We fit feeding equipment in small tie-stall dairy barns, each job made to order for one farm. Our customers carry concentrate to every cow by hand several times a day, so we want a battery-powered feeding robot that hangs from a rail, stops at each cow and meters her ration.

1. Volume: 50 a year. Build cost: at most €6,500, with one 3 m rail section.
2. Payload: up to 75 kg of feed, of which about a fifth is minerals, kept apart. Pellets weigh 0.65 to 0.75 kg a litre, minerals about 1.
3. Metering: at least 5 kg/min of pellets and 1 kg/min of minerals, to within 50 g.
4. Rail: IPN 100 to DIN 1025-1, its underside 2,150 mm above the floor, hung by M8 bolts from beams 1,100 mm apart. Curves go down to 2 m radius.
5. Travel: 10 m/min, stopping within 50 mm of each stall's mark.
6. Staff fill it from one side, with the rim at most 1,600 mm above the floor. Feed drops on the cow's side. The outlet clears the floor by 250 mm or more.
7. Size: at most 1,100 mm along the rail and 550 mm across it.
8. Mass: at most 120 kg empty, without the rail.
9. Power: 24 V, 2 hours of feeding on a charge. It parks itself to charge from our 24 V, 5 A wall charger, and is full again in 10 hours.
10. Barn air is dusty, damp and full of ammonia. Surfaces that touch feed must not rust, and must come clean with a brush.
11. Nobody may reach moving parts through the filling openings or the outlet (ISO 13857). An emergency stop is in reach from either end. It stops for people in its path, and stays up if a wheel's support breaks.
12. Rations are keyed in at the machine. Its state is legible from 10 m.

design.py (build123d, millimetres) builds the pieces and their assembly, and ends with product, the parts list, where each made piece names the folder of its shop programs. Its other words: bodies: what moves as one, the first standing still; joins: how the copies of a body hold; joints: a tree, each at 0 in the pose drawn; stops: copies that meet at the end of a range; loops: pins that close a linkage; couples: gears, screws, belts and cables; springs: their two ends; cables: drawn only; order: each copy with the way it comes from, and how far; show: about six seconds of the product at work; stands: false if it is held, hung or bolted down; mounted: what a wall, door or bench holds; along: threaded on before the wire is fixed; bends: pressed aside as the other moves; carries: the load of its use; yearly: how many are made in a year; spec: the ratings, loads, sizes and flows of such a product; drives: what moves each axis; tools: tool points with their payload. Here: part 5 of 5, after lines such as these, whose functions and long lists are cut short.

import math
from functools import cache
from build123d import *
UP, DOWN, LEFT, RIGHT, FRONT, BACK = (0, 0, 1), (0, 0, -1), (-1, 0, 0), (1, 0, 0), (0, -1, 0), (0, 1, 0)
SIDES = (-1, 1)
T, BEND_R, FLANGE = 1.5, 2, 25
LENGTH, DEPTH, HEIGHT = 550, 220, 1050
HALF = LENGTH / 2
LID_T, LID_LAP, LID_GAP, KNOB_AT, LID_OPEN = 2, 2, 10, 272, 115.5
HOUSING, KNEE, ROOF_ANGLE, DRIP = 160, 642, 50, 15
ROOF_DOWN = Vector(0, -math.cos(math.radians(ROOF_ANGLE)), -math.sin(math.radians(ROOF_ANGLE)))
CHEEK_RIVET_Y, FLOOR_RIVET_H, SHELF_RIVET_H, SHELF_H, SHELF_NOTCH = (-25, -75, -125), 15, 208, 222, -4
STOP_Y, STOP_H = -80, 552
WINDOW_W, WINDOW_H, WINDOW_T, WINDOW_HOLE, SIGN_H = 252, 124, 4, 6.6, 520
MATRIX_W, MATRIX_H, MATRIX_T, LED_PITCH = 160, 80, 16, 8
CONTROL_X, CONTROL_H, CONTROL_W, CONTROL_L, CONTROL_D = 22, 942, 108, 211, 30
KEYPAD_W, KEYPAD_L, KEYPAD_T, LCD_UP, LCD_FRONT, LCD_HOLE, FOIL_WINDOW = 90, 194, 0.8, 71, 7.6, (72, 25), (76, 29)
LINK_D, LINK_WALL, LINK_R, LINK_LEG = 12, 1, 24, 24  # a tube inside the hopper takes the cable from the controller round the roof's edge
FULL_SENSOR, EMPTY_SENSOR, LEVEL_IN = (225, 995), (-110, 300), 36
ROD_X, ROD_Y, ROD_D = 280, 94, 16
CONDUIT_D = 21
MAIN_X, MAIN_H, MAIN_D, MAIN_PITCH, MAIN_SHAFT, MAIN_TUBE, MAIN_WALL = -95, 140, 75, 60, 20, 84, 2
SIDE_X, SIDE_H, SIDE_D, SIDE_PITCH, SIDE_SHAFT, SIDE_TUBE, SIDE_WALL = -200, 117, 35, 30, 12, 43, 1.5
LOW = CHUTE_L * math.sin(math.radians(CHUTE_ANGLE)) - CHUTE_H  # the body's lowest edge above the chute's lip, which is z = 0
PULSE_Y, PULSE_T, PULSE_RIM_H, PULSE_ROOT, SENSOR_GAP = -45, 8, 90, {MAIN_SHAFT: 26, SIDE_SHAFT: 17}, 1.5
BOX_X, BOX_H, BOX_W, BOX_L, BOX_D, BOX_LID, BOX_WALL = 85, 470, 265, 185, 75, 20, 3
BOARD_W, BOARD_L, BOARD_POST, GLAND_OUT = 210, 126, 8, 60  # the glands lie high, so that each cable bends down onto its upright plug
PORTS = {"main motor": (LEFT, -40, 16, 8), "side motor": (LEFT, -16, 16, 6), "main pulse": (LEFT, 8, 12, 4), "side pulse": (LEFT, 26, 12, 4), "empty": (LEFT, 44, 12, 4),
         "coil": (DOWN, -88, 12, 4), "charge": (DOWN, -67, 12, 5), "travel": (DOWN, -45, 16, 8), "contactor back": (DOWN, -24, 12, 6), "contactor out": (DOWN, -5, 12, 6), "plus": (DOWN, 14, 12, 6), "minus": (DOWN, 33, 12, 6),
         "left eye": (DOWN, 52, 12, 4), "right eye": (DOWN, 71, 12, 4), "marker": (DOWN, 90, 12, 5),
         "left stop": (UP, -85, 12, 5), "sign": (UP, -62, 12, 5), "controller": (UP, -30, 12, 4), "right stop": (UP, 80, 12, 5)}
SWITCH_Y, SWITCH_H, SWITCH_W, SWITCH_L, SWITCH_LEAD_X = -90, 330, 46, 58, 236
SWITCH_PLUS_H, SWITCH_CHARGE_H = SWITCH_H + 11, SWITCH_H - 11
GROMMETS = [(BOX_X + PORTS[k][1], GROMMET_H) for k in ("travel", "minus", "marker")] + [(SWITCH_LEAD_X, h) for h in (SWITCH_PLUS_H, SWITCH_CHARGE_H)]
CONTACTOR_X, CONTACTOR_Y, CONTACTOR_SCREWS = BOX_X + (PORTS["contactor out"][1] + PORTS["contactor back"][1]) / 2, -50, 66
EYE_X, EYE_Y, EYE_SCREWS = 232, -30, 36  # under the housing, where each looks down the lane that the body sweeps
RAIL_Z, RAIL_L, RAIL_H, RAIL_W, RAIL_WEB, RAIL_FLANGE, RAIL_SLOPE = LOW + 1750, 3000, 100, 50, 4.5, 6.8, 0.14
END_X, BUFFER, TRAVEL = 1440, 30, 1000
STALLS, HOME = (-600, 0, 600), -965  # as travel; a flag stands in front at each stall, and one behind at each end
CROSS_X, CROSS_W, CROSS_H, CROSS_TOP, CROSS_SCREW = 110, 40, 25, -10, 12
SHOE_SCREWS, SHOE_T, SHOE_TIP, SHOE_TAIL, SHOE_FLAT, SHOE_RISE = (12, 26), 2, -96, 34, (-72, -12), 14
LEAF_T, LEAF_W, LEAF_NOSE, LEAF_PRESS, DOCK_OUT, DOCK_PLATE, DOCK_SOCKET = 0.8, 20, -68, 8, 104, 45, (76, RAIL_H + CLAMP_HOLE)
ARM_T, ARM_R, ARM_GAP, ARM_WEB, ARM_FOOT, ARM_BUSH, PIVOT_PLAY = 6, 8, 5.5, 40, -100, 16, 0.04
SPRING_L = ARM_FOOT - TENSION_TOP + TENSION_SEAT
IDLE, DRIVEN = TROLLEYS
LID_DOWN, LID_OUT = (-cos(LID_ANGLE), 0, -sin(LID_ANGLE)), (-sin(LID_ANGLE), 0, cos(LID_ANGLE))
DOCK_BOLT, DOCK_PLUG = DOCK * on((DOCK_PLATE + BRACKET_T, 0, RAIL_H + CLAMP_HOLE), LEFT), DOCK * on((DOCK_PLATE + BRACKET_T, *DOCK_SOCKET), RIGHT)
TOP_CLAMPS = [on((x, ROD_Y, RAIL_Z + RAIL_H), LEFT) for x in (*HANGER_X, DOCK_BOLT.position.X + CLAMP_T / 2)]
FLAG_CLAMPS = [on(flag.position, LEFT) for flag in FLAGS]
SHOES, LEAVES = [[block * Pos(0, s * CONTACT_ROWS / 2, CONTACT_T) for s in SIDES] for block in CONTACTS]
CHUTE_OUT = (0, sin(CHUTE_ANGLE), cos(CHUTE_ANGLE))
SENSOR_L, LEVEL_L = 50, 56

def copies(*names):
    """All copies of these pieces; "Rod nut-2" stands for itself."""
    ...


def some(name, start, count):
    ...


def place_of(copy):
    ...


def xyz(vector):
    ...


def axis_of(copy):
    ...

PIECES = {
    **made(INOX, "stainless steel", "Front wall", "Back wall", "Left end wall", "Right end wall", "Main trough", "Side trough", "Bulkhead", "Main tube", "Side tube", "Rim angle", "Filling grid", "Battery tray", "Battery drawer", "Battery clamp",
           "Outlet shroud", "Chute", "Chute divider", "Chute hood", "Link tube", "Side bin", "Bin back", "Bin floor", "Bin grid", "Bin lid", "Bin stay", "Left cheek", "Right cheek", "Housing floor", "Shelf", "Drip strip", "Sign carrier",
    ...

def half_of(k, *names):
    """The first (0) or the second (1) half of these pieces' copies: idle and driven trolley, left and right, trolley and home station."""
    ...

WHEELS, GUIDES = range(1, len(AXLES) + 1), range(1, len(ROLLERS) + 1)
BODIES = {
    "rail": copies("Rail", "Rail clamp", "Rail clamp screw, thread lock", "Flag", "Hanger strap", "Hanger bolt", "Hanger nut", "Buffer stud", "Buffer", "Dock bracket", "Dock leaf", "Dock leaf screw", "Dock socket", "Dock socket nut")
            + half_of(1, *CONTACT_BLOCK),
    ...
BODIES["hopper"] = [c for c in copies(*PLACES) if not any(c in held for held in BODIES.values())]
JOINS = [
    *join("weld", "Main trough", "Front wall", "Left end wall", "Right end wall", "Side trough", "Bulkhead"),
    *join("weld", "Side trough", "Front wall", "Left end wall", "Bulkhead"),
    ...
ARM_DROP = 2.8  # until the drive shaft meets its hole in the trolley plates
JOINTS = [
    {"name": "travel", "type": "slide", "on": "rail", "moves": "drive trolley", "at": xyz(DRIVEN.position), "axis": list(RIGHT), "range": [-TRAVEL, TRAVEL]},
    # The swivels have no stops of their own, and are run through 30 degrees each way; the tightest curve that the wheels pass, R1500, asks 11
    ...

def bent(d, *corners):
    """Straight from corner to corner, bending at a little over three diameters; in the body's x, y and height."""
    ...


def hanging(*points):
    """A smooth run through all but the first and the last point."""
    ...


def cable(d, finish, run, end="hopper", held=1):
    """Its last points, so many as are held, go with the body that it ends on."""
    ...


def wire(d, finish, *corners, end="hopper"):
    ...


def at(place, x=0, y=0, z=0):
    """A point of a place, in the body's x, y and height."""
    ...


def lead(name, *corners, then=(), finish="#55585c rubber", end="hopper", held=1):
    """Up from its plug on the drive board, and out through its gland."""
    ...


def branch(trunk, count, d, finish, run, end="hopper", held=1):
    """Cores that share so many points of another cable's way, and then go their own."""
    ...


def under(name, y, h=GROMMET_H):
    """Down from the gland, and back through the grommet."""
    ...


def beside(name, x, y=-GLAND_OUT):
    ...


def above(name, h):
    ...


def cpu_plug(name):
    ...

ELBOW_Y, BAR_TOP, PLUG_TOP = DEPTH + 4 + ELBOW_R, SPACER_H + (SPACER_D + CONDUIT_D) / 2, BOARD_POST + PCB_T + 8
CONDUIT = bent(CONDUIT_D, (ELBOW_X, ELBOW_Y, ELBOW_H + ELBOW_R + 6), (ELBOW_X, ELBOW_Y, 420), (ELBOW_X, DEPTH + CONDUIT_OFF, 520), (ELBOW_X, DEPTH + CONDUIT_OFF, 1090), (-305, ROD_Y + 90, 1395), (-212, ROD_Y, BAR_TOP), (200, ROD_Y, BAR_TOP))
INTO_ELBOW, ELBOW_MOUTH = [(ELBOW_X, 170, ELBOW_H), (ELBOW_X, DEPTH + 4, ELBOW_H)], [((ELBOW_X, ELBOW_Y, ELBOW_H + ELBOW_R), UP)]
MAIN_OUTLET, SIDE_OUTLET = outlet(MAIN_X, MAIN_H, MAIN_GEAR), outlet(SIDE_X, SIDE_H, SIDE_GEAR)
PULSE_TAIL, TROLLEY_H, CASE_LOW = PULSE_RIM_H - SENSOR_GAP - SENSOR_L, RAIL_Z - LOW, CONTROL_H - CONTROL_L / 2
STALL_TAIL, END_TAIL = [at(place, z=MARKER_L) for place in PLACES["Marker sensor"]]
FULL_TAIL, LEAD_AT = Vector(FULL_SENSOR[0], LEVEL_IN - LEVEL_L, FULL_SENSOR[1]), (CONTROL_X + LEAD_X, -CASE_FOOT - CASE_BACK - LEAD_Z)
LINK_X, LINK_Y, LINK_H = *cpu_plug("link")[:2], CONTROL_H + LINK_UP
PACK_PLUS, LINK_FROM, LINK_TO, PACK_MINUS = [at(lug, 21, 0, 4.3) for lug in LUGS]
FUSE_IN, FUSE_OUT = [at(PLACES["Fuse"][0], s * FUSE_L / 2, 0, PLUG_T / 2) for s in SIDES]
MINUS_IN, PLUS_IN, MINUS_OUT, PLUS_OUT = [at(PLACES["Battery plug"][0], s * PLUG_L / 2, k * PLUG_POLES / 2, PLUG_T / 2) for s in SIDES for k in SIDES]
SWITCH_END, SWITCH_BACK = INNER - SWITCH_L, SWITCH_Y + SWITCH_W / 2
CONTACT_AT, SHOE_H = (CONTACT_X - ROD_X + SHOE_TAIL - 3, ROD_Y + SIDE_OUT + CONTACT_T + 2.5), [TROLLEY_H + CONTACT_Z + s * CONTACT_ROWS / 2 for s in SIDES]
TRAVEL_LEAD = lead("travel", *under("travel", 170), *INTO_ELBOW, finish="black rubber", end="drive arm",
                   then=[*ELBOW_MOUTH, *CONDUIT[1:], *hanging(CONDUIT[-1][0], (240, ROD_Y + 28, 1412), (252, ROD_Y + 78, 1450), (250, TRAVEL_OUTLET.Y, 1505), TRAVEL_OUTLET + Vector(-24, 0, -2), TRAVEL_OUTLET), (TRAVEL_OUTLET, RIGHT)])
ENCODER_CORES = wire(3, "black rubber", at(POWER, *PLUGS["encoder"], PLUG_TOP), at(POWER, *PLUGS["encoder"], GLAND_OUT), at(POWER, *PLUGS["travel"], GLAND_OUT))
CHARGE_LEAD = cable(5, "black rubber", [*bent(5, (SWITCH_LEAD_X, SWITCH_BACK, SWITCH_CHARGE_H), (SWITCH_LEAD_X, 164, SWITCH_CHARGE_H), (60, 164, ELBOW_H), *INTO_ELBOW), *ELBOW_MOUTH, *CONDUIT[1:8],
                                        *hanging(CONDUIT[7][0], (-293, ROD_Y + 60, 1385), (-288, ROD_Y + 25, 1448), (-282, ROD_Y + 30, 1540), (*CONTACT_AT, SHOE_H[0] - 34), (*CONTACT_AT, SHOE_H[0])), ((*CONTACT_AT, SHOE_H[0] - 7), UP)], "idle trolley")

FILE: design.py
TO_STALL = [*CONDUIT[8:-1], ((30, ROD_Y, BAR_TOP), RIGHT), *hanging((30, ROD_Y, BAR_TOP), (78, ROD_Y, 1428), (143, ROD_Y, 1467), (151, ROD_Y - 4, 1540), (175, ROD_Y - 60, 1640), (215, STALL_TAIL.Y, 1735), STALL_TAIL),
            (STALL_TAIL + Vector(-22, 0, -22), RIGHT), (STALL_TAIL, UP)]
TO_END = [*hanging(CONDUIT[7][0], (-290, ROD_Y + 58, 1362), (-247, ROD_Y + 26, 1364), (-180, ROD_Y + 18, 1384), (20, ROD_Y + 18, 1394), (115, ROD_Y + 6, 1420), (168, ROD_Y - 8, 1440), (232, ROD_Y - 20, 1445), (266, ROD_Y - 22, 1420),
                   (240, ROD_Y - 22, 1390), (212, ROD_Y - 18, 1415), (238, ROD_Y + 4, 1465), (238, ROD_Y + 45, 1540), (225, END_TAIL.Y, 1700), END_TAIL),
          (END_TAIL + Vector(-18, 0, -18), RIGHT), (END_TAIL, UP)]
MARKER_LEAD = lead("marker", *under("marker", 176), *INTO_ELBOW, then=[*ELBOW_MOUTH, *CONDUIT[1:8], *TO_STALL], finish="black rubber", end="drive trolley", held=3)


def dock_core(leaf, side, finish):
    """From the home station's socket down its bracket to a leaf's tail."""
    pin, tail = at(DOCK_PLUG, 3 * side, 0, -14), at(leaf, SHOE_TAIL, 0, LEAF_T)
    return wire(2.5, finish, pin, pin + Vector(-10, 0, 0), pin + Vector(-10, 0, -25), tail + Vector(9, -3 * side - 3, 110), tail + Vector(9, 0, 0), tail, end="rail")


# Supply rails
#   24 V battery, 30 A: the left battery's minus pole is linked to the right one's plus pole. From the left plus pole: fuse, plug, first pole of the main switch, drive board ("plus"); back by "minus" and the plug to the right minus pole. All 4 mm2.
#   24 V charge, 5 A: wall charger, the home station's socket and leaves, the trolley's shoes (the upper is plus), the main switch's other two poles, drive board ("charge"). So the switch parts the robot from both sources.
#   24 V motors, 25 A peak, as it never travels and meters at once: from the board through the contactor and back ("contactor out", "contactor back", 4 mm2 each).
#   The contactor's coil ("coil") lies in series with both stop buttons ("left stop", "right stop"), so either cuts all three drives.
#   24 V sensors, 0.3 A, fused on the drive board. 5 V, 2 A, from the drive board's converter: its processor, the sign and the encoder. 5 V, 1 A, from the controller board's own converter: its processor and the display.
# Loads
#   Travel motor, 6.5 A, 12 A peak: transistor stage and two reversing relays; its Hall encoder's cores lie in the same cable ("travel"), and leave it in the box for a plug of their own.
#   Main screw motor, 9.5 A, 16 A peak: transistor stage ("main motor"). Side screw motor, 2.2 A, 4 A peak: transistor stage ("side motor"). The worms hold them; there are no brakes.
#   Inputs of the drive board: "main pulse", "side pulse", "empty", "left eye", "right eye", and the stall and end sensors on one four-core cable ("marker"). Serial lines: "sign" with 5 V, "controller" with 24 V.
#   An end flag stops the travel 35 to 70 before the buffer. Home is the end flag at which the board senses the charger's voltage; the stalls are counted from there.
#   On the controller board: display, keypad and the white lead of the full sensor.
CABLES = [
    wire(6, "red rubber", LINK_FROM, LINK_TO),
    wire(6, "red rubber", PACK_PLUS, (35, PACK_PLUS.Y, PACK_PLUS.Z), (35, FUSE_IN.Y, FUSE_IN.Z), FUSE_IN),
    wire(6, "red rubber", FUSE_OUT, PLUS_IN),
    wire(6, "black rubber", PACK_MINUS, PACK_MINUS + Vector(-22, 0, 0), MINUS_IN + Vector(-34, 0, 16), MINUS_IN),
    # The two leads from the plug lie in a loop, so that the drawer comes out far enough to unplug them
    wire(6, "red rubber", PLUS_OUT, PLUS_OUT + Vector(22, 0, 0), PLUS_OUT + Vector(22, 0, 60), (130, PLUS_OUT.Y, 248), (130, 60, 300), (SWITCH_LEAD_X, 60, SWITCH_PLUS_H), (SWITCH_LEAD_X, SWITCH_BACK, SWITCH_PLUS_H)),
    lead("minus", *under("minus", 45), (70, 45, 245), (70, MINUS_OUT.Y, 238), MINUS_OUT + Vector(22, 0, 48), MINUS_OUT + Vector(22, 0, 0), MINUS_OUT, finish="black rubber"),
    lead("plus", above("plus", 320), (BOX_X + PORTS["plus"][1], SWITCH_Y - 12, 320), (SWITCH_END, SWITCH_Y - 12, 320), finish="red rubber"),
    lead("charge", above("charge", 336), (BOX_X + PORTS["charge"][1], SWITCH_Y - 12, 336), (SWITCH_END, SWITCH_Y - 12, 336), finish="black rubber"),
    *[lead(name, above(name, SHELF_H + 66), finish="red rubber") for name in ("contactor out", "contactor back")],
    lead("coil", above("coil", 245), (CONTACTOR_X - 17, -GLAND_OUT, 245)),
    lead("main motor", beside("main motor", -150), MAIN_OUTLET + Vector(-50, 0, 0), MAIN_OUTLET),
    lead("side motor", beside("side motor", -240), SIDE_OUTLET + Vector(-33, 0, 0), SIDE_OUTLET),
    lead("main pulse", beside("main pulse", -88), (-88, -44, 455), (-88, -46, 365), (-11, -56, 270), (-11, -56, 18), (MAIN_X, PULSE_Y, 18), (MAIN_X, PULSE_Y, PULSE_TAIL)),
    lead("side pulse", beside("side pulse", -96), (-96, -44, 465), (-96, -52, 362), (-11, -62, 255), (-11, -66, 10), (SIDE_X, PULSE_Y, 10), (SIDE_X, PULSE_Y, PULSE_TAIL)),
    lead("empty", beside("empty", EMPTY_SENSOR[0]), (EMPTY_SENSOR[0], -44, 475), (EMPTY_SENSOR[0], -44, EMPTY_SENSOR[1]), (EMPTY_SENSOR[0], LEVEL_IN - LEVEL_L, EMPTY_SENSOR[1])),
    *[lead(name, above(name, 622), (s * (HALF - 37), STOP_Y, 622), (s * (HALF - 37), STOP_Y, STOP_H + 19)) for s, name in zip(SIDES, ("left stop", "right stop"))],
    lead("sign", above("sign", 605), (-110, -115, 605), (-110, -115, 400), (-35, -115, 400), (-35, -115, SIGN_H), (-35, T + MATRIX_T - HOUSING, SIGN_H)),  # the loop lets the cover come off
    lead("controller", above("controller", 640), (LINK_X, LINK_Y, 740), (LINK_X, LINK_Y, LINK_H - 2 * LINK_R), (LINK_X, LINK_LEG, LINK_H - 2 * LINK_R),
         then=[((LINK_X, LINK_LEG + LINK_R, LINK_H - LINK_R), UP), *bent(4, (LINK_X, LINK_LEG, LINK_H), (LINK_X, LINK_Y, LINK_H), cpu_plug("link"))]),
    *[lead(name, above(name, 26), (s * 100 + 100, EYE_Y, 26), (s * EYE_X, EYE_Y, 26), (s * EYE_X, EYE_Y, 0)) for s, name in zip(SIDES, ("left eye", "right eye"))],
    cable(CONDUIT_D, "black plastic", CONDUIT),
    TRAVEL_LEAD,
    {**ENCODER_CORES, "through": ENCODER_CORES["through"] + TRAVEL_LEAD["through"][2:]},
    MARKER_LEAD,
    branch(MARKER_LEAD, -len(TO_STALL), 4, "grey rubber", TO_END, "drive trolley", 3),
    CHARGE_LEAD,
    branch(CHARGE_LEAD, -1, 2.5, "red rubber", [((CONTACT_AT[0] + 12, CONTACT_AT[1], SHOE_H[0]), UP), ((*CONTACT_AT, SHOE_H[1] - 7), UP)], "idle trolley", 2),  # past the minus shoe to the upper one
    *[dock_core(leaf, s, finish) for leaf, s, finish in zip(LEAVES, SIDES, ("black rubber", "red rubber"))],
    cable(3.5, "white rubber", [(FULL_TAIL, FRONT), *hanging(FULL_TAIL, FULL_TAIL + Vector(-8, -14, -16), (193, -32, 932), (192, -22, 870), (189, -46, 785), (176, -80, 742), (133, -95, 724), (94, -81, 741), (84, -46, 784), (*LEAD_AT, CASE_LOW)),
                                ((*LEAD_AT, CASE_LOW - 4), UP), ((*LEAD_AT, CASE_LOW + 9), UP), (cpu_plug("full sensor"), UP)]),
    wire(1, "grey plastic", (CONTROL_X - 25, -19, CONTROL_H + LCD_UP - 16), (CONTROL_X - 25, -14, CONTROL_H + LCD_UP - 22), cpu_plug("display")),
    wire(1, "grey plastic", (CONTROL_X, -CONTROL_D, CONTROL_H + 39.2), (CONTROL_X, -14, CONTROL_H + 39.2), cpu_plug("keypad")),
]


def put(way, travel, *names):
    return [{"put": copies(*names), "from": xyz(way), "travel": travel}]


def first(*names):
    return [{"put": copies(*names)}]


def fit(travel, *names):
    """Each copy comes along its own axis; those that share a direction go in one step."""
    ways = {}
    for c in copies(*names):
        ways.setdefault(tuple(axis_of(c)), []).append(c)
    return [step for way, batch in ways.items() for step in put(way, travel, *batch)]


def each(travel, *names):
    return [step for c in copies(*names) for step in fit(travel, c)]


def group(name, *steps):
    return [{"group": name, "steps": [s for step in steps for s in step]}]


def tied(*names):
    return [{"put": copies(*names), "in_place": "tied"}]


def route(name, *moves):
    return [{"put": copies(name), "path": [xyz(m) for m in moves]}]


def within(travel, way_out, *names):
    """Each copy comes in by way_out, and then along its own axis."""
    return [step for c in copies(*names) for step in route(c, Vector(axis_of(c)) * travel, *way_out)]


def wheel_group(k):
    bearings = [fit(40, f"Wheel bearing inner ring-{n}", f"Wheel bearing outer ring-{n}") for n in (2 * k - 1, 2 * k)]
    return group(f"wheel {k}", first(f"Running wheel-{k}"), *bearings, fit(10, f"Wheel circlip-{k}"), fit(45, f"Wheel axle-{k}"), fit(10, f"Axle circlip-{k}"))


def side_group(k):
    """A trolley plate with its two wheels."""
    inward, axles = Vector(axis_of(f"Wheel axle-{2 * k}")) * -1, lambda name: some(name, 2 * k - 2, 2)
    return group(f"side {k}", first(f"Trolley plate-{k}"), fit(45, f"Catch screw-{k}"), fit(35, f"Catch nut-{k}"), put(inward, 20, f"@wheel {2 * k - 1}", f"@wheel {2 * k}"), fit(10, *axles("Axle washer")), fit(25, *axles("Axle screw, thread lock")))


def swivel_group(k, rod):
    own = lambda *names: half_of(k, *names)
    return group(f"swivel {k + 1}", first(*own("Hanger block")), fit(30, *own("Swivel liner")), fit(15, *own("Thrust bearing race", "Thrust bearing washer")), fit(50, *own("Swivel bush")), fit(10, *own("Swivel circlip")),
                 put(DOWN, 70, rod), fit(15, *own("Swivel nut")))


def trolley_steps(k):
    own = lambda *names: half_of(k, *names)
    return [first(f"@side {2 * k + 1}"), put(BACK, 100, *own("Cross block")), put(BACK, 100, f"@swivel {k + 1}"), put(BACK, 60, f"@side {2 * k + 2}"), fit(25, *own("Cross block screw, thread lock", "Hanger block screw, thread lock")),
            fit(10, *own("Guide roller")), fit(35, *own("Shoulder screw, thread lock")), put(DOWN, 140, f"@counter {k + 1}"), fit(125, *own("Counter pin")), fit(10, *own("Counter pin circlip"))]


def slid_on(*clamps):
    """Each along the rail from its nearer end, the innermost first."""
    places = sorted(((place_of(c).position.X, c) for c in clamps), key=lambda pair: abs(pair[0]))
    return [step for x, c in places for step in put(RIGHT if x > 0 else LEFT, RAIL_L / 2 + 20 - abs(x), c)]


def motor_group(name):
    k = 1 if name == "Main" else 2
    return group(f"{name} motor", first(f"{name} motor plate"), fit(15, f"{name} gearmotor", f"{name} gearmotor output"), fit(15, f"{name} gearmotor screw, thread lock"), fit(50, f"Pulse sensor-{k}"), fit(45, f"Pulse sensor nut-{k}", f"Pulse sensor nut-{k + 2}"))


def screw_group(name, shaft, blades):
    steps = [put(place_of(c).x_axis.direction, 60, c) for c in copies(blades)]
    return group(name, first(shaft), *steps)


def plate_group(k, plate):
    return group(plate, first(plate + "-1"), put(axis_of(f"Flange bearing-{k}"), 15, f"Main seal-{k}"), fit(15, f"Side bush-{k}"), fit(15, f"Side seal-{k}"))


def cheek_group(name, numbers):
    return group(name, first(name + "-1"), fit(8, *[f"Cover nut-{k}" for k in numbers]))


SLANT, UPPER_CLAMPS = (1, 0, -1), len(TOP_CLAMPS + FLAG_CLAMPS)
ORDER = [
    # Trolleys
    *[step for k in WHEELS for step in wheel_group(k)],
    *[step for k in (1, 2, 3, 4) for step in side_group(k)],
    *swivel_group(0, "Short rod"),
    *swivel_group(1, "Long rod"),
    *[step for k in (0, 1) for step in group(f"counter {k + 1}", first(*half_of(k, "Counter roller")), fit(15, *half_of(k, "Counter roller bush")))],
    *group("contacts", first("Contact block-1"), fit(10, "Charging contact"), fit(12, "Contact screw")),
    *group("idle trolley", *trolley_steps(0), put(BACK, 20, "@contacts"), fit(30, *half_of(0, "Contact block screw")), fit(15, *half_of(0, "Contact block nut"))),
    *group("arm", first("Drive arm"), fit(20, "Travel gearmotor", "Travel gearmotor output"), fit(20, "Travel gearmotor screw, thread lock")),
    *group("drive shaft", first("Drive shaft"), fit(10, "Drive key")),
    *group("tension rod", first("Tension rod"), put(UP, 50, "Tension rod nut-2")),
    *group("tensioner", first("Tension wheel"), fit(10, "Spring sleeve"), fit(130, "Drive spring")),
    *group("drive trolley", *trolley_steps(1), put(SLANT, 150, "Drive wheel hub", "Drive wheel tyre"), put(SLANT, 260, "@arm"), put(LEFT, 40, "Arm spacer"), put(BACK, 150, "Arm pin"), fit(10, "Arm pin circlip"),
           fit(20, "Arm bush"), put(BACK, 220, "@drive shaft"), fit(10, "Drive shaft circlip"), fit(15, "Drive wheel set screw, thread lock"), put(DOWN, 110, "@tension rod"), fit(15, "Tension rod nut-1"), put(DOWN, 240, "@tensioner"),
           fit(10, "Sensor bracket"), fit(15, "Sensor bracket screw, thread lock"), put(UP, 45, "Marker sensor"), fit(35, "Marker sensor nut")),
    *group("dock", first("Dock bracket"), fit(20, "Contact block-2"), fit(30, *half_of(1, "Contact block screw")), fit(15, *half_of(1, "Contact block nut")), fit(10, "Dock leaf"), fit(12, "Dock leaf screw"), fit(20, "Dock socket"), fit(15, "Dock socket nut")),
    # Hopper
    *group("bin", first("Side bin"), put(BACK, 30, "Bin back"), put(UP, 700, "Bin floor"), put(LID_OUT, 60, "Bin stay"), fit(15, "Stay screw, thread lock")),
    *group("magnet", first("Magnet holder"), fit(10, "Lid magnet", "Lid nut")),

    *group("lid", first("Hinge fixed leaf", "Hinge moving leaf"), fit(10, "Bin lid"), fit(15, "Knob screw, thread lock"), fit(15, "Lid knob"), put(-Vector(LID_OUT), 10, "@magnet"), fit(15, "Lid screw")),
    *group("left end", first("Left end wall"), fit(8, *half_of(0, "Cheek nut"), "Bin grid nut"), put(LEFT, 30, "@bin"), fit(15, "Bin rivet", "Bin bolt"), fit(15, "Bin nut"),
           route("Bin grid", (0, 0, 15), (-270, 0, 0)), fit(15, "Bin grid screw, thread lock"), put((-1, 0, 1), 30, "@lid"), fit(15, "Hinge rivet")),
    *group("right end", first("Right end wall"), fit(8, *half_of(1, "Cheek nut"), "Door nut")),
    *group("controller back", first("Controller back"), fit(12, "Case insert"), fit(10, "Lead grommet-1")),
    *group("controller", first("Controller case"), put(BACK, 25, "Display board", "Display screen"), fit(25, "Controller board"), fit(15, "Display screw", "Controller board screw"), fit(5, "Keypad", "Keypad window"), fit(10, "Lead grommet-2"), put(BACK, 25, "Lead tie")),
    *group("back", first("Back wall"), fit(8, *some("Plate nut", 4, 6), *some("Chute nut", 0, 2))),
    *group("divider", first("Chute divider"), fit(45, "Chute nut-3")),
    *group("chute", first("Chute"), put(CHUTE_OUT, 50, "@divider")),
    *[step for k in (1, 2) for step in group(f"ledge {k}", first(f"Rim angle-{k}"), fit(8, *some("Grid nut", 2 * k - 2, 2)))],
    *screw_group("main screw", "Main shaft", "Main flight"),
    *screw_group("side screw", "Side shaft", "Side flight"),
    *plate_group(1, "Front bearing plate"),
    *plate_group(2, "Rear bearing plate"),
    *cheek_group("Left cheek", (1, 2, 3, 7)),
    *cheek_group("Right cheek", (4, 5, 6, 8)),
    *group("floor", first("Housing floor"), fit(8, "Obstacle sensor nut"), fit(10, "Obstacle sensor"), fit(25, "Obstacle sensor screw")),
    *group("housing", first("Shelf"), fit(8, "Contactor nut"), fit(10, "Contactor", *some("Grommet", len(GROMMETS), 2)), fit(12, "Contactor screw"), put(LEFT, 40, "@Left cheek"), put(RIGHT, 40, "@floor"), put(RIGHT, 40, "@Right cheek"), fit(15, "Shelf rivet"),
           fit(20, "Stop button body", "Stop button head"), fit(60, "Stop button nut"), put(RIGHT, 60, "Stop button contacts-1"), put(LEFT, 60, "Stop button contacts-2"), put(LEFT, 60, "Main switch"), fit(30, "Main switch nut")),
    *motor_group("Main"),
    *motor_group("Side"),
    *group("power box", first("Power box"), fit(12, "Power gland", "Signal gland")),
    *group("clamp", first("Battery clamp"), put(DOWN, 30, "Clamp stud"), fit(30, "Fuse", "Battery plug"), fit(12, "Clamp stud nut")),
    *group("drawer", first("Battery drawer"), fit(10, "Drawer nut"), fit(20, "Battery rod"), fit(250, "Battery"), fit(10, "Battery lug"), fit(15, "Pole bolt"), put(UP, 30, "@clamp"), fit(20, "Battery nut")),
    *group("sign", first("Sign carrier"), fit(20, "LED matrix frame", "LED matrix"), fit(12, "Matrix screw")),
    *group("cover", first("Cover"), put(BACK, 20, "@sign"), fit(10, "Window gasket"), fit(10, "Window spacer"), fit(10, "Window"), fit(10, "Window washer"), fit(25, "Window screw"), fit(15, "Window nut")),
    *group("yoke", first("Yoke beam"), put(UP, 60, "Rod sleeve"), put(BACK, 260, "Yoke plate")),
    *group("hopper", first("Front wall"), fit(8, *some("Plate nut", 0, 4), "Power box nut", "Controller nut"), fit(15, "Level sensor socket", "Link tube"), put(FRONT, 20, "Drip strip"),
           put(BACK, 230, "Main trough"), put(BACK, 120, "Side trough"), put(BACK, 120, "Bulkhead"), fit(20, "Main tube", "Side tube"), put(BACK, 30, "Outlet shroud"), put(BACK, 70, "@chute"),
           put(LEFT, 40, "@left end"), put(RIGHT, 40, "@right end"), put(BACK, 90, "@back"), put(UP, 40, "@ledge 1", "@ledge 2"), fit(15, "Front rivet", "Back rivet"),
           fit(40, "Level sensor"), fit(35, "Level sensor nut"), put(FRONT, 10, "@controller back"), fit(15, "Controller back screw"), fit(10, "Case gasket"), put(FRONT, 30, "@controller"), fit(30, "Case screw"),
           fit(10, *some("Grommet", 0, len(GROMMETS))), fit(20, "Conduit elbow", "Conduit clip"), fit(25, "Conduit clip screw, thread lock"), within(14, [(175, 0, 0), (0, 0, -320)], "Elbow nut"), put(DOWN, 120, "Battery tray"), fit(15, "Tray rivet"),
           put(FRONT, 20, "@Front bearing plate"), put(BACK, 340, "@main screw", "@side screw"), put(BACK, 50, "@Rear bearing plate"), fit(25, "Plate screw, thread lock"), fit(70, "Flange bearing", "Flange bearing ring"), fit(30, "Bearing bolt, thread lock"), fit(10, "Bearing grub screw"),
           fit(110, "Side shaft circlip"), put(BACK, 50, "Bearing guard"), fit(15, "Guard screw, thread lock"), put(BACK, 80, "Chute hood"), fit(15, "Chute screw"),
           fit(90, "Main pulse wheel", "Side pulse wheel"), fit(20, "Pulse wheel set screw, thread lock"), put(FRONT, 25, "Coupling"), put(RIGHT, 35, "Shear pin"), put(FRONT, 90, "Pin sleeve"), fit(10, "Main key", "Side key"),
           put(FRONT, 160, "@housing"), *[within(25, [(-25 * s, 0, 0), (0, -200, 0)], *half_of(k, "Cheek screw, thread lock")) for k, s in enumerate(SIDES)],
           fit(20, "Motor post, thread lock"), put(FRONT, 180, "@Main motor"), put(FRONT, 180, "@Side motor"), fit(10, "Motor plate washer"), fit(20, "Motor plate screw, thread lock"),
           put(FRONT, 20, "@power box"), fit(15, "Power box screw"), fit(75, "Drive board"), fit(15, "Drive board screw"), put(FRONT, 10, "Power box lid"), fit(35, "Power box lid screw"),
           put(RIGHT, 300, "@drawer"), fit(15, "Door screw"), route("@cover", ROOF_DOWN * 15, (0, -40, 0)), fit(10, "Cover washer"), fit(20, "Cover screw, thread lock"),
           put(UP, 40, "Filling grid"), fit(12, "Grid screw, thread lock"), put(UP, 40, "@yoke"), fit(10, *some("Yoke washer", 0, 4)), fit(35, "Yoke bolt, thread lock"), within(40, [(0, 0, 40), (0, -200, 0)], *some("Yoke washer", 4, 4), "Yoke nut"), put((0, 1, 1), 40, "Dust curtain"), tied("Beam tie", "Leg tie")),
    *group("spacer bar", first("Spacer tube"), put(UP, 30, "Spacer eye")),
    # In the barn
    *first("Rail"),
    *slid_on(*some("Rail clamp", 0, UPPER_CLAMPS)), *[step for c in copies("Flag") for step in route(c, place_of(c).x_axis.direction * -22, (0, 0, 60))], *fit(45, *some("Rail clamp screw, thread lock", 0, 2 * UPPER_CLAMPS)),
    *fit(10, "Hanger strap"), *fit(35, *some("Hanger bolt", 0, 3)), *fit(20, *some("Hanger nut", 0, 3)),
    *put(LEFT, 1400, "@idle trolley"), *put(RIGHT, 1400, "@drive trolley"), *put(BACK, 150, "@dock"), *fit(35, "Hanger bolt-4"), *fit(20, "Hanger nut-6"),
    *slid_on(*some("Rail clamp", UPPER_CLAMPS, 2)), *fit(45, *some("Rail clamp screw, thread lock", 2 * UPPER_CLAMPS, 4)), *fit(30, "Buffer stud", "Buffer"), *fit(20, *some("Hanger nut", 3, 2)),
    *put(DOWN, 340, *some("Spacer nut", 0, 2)), *put(DOWN, 330, "@spacer bar"), *put(DOWN, 310, *some("Spacer nut", 2, 2)), *tied("Conduit tie"),
    *put(DOWN, 200, *some("Rod nut", 0, 2)), *put(DOWN, 180, "@hopper"), *put(DOWN, 120, *some("Rod nut", 2, 2)), *put(DOWN, 105, *some("Rod nut", 4, 2)),
]

SPRING_AT = DRIVEN.position + Vector(CROSS_X, 0, ARM_FOOT)

product = {
    "name": "Rail-mounted barn feeding robot",
    "yearly": 50,
    "pieces": PIECES,
    "bodies": BODIES,
    "joins": JOINS,
    "joints": JOINTS,
    "stops": [{"joint": "travel", "at": -TRAVEL, "between": ["Cross block-1", "Buffer-1"]},
              {"joint": "travel", "at": TRAVEL, "between": ["Cross block-4", "Buffer-2"]},
              {"joint": "drive arm", "at": 0, "between": ["Drive wheel tyre-1", "Rail-1"]},
              {"joint": "drive arm", "at": ARM_DROP, "between": ["Drive shaft-1", "Trolley plate-3"]},
              {"joint": "lid", "at": 0, "between": ["Bin lid-1", "Side bin-1"]},
              {"joint": "lid", "at": LID_OPEN, "between": ["Bin lid-1", "Yoke bolt, thread lock-1"]}],
    "loops": [{"between": ["rail", "idle trolley"], "type": "slot", "at": xyz((IDLE * Pos(s * CROSS_X, 0, 3)).position), "axis": list(UP), "along": list(RIGHT)} for s in SIDES],
    "bends": [["Dust curtain-1", "Bin lid-1"], ["Dock leaf-1", "Charging contact-2"], ["Dock leaf-2", "Charging contact-1"]],
    "couples": [{"follows": "drive wheel", "drive": "travel", "friction": True, "between": ["Drive wheel tyre-1", "Rail-1"]},
                *[{"follows": f"wheel {k}", "drive": "travel", "friction": True, "between": [f"Running wheel-{k}", "Rail-1"]} for k in WHEELS]],
    "springs": [{"copy": "Drive spring-1", "from": ["drive trolley", xyz(SPRING_AT - Vector(0, 0, SPRING_L))], "to": ["drive arm", xyz(SPRING_AT)]}],
    "drives": [{"joint": "travel", "by": copies("Travel gearmotor", "Travel gearmotor output"), "rated": 250, "peak": 450, "speed": 167},
               {"joint": "main screw", "by": copies("Main gearmotor", "Main gearmotor output"), "rated": 20, "peak": 34, "speed": 300},
               {"joint": "side screw", "by": copies("Side gearmotor", "Side gearmotor output"), "rated": 3, "peak": 5, "speed": 450}],
    "tools": [{"on": "Main trough-1", "at": [0, DEPTH / 4, LOW + MAIN_H + 270], "payload_kg": 75}],  # the feed of hopper and bin, at one point
    "carries": [{"on": ["Main trough-1"], "newtons": 580}, {"on": ["Side bin-1"], "newtons": 160}],
    "cables": CABLES,
    "order": ORDER,
    "show": [{"move": {"lid": 100}, "seconds": 0.8},
             {"move": {"lid": 0}, "seconds": 0.6},
             {"light": True, "seconds": 0.3},
             {"move": {"travel": STALLS[0]}, "seconds": 1.2},
             {"move": {"main screw": 720, "side screw": 1080}, "seconds": 1.2, "steady": True},
             {"move": {"travel": STALLS[-1]}, "seconds": 1.8},
             {"move": {"main screw": 1440, "side screw": 2160}, "seconds": 1.2, "steady": True},
             {"move": {"travel": 0}, "seconds": 1}],
    "spec": {"grams": 129000, "volts": 24, "watts": 340, "run_hours": 2},
    "stands": False,
    "mounted": copies("Hanger strap"),
}
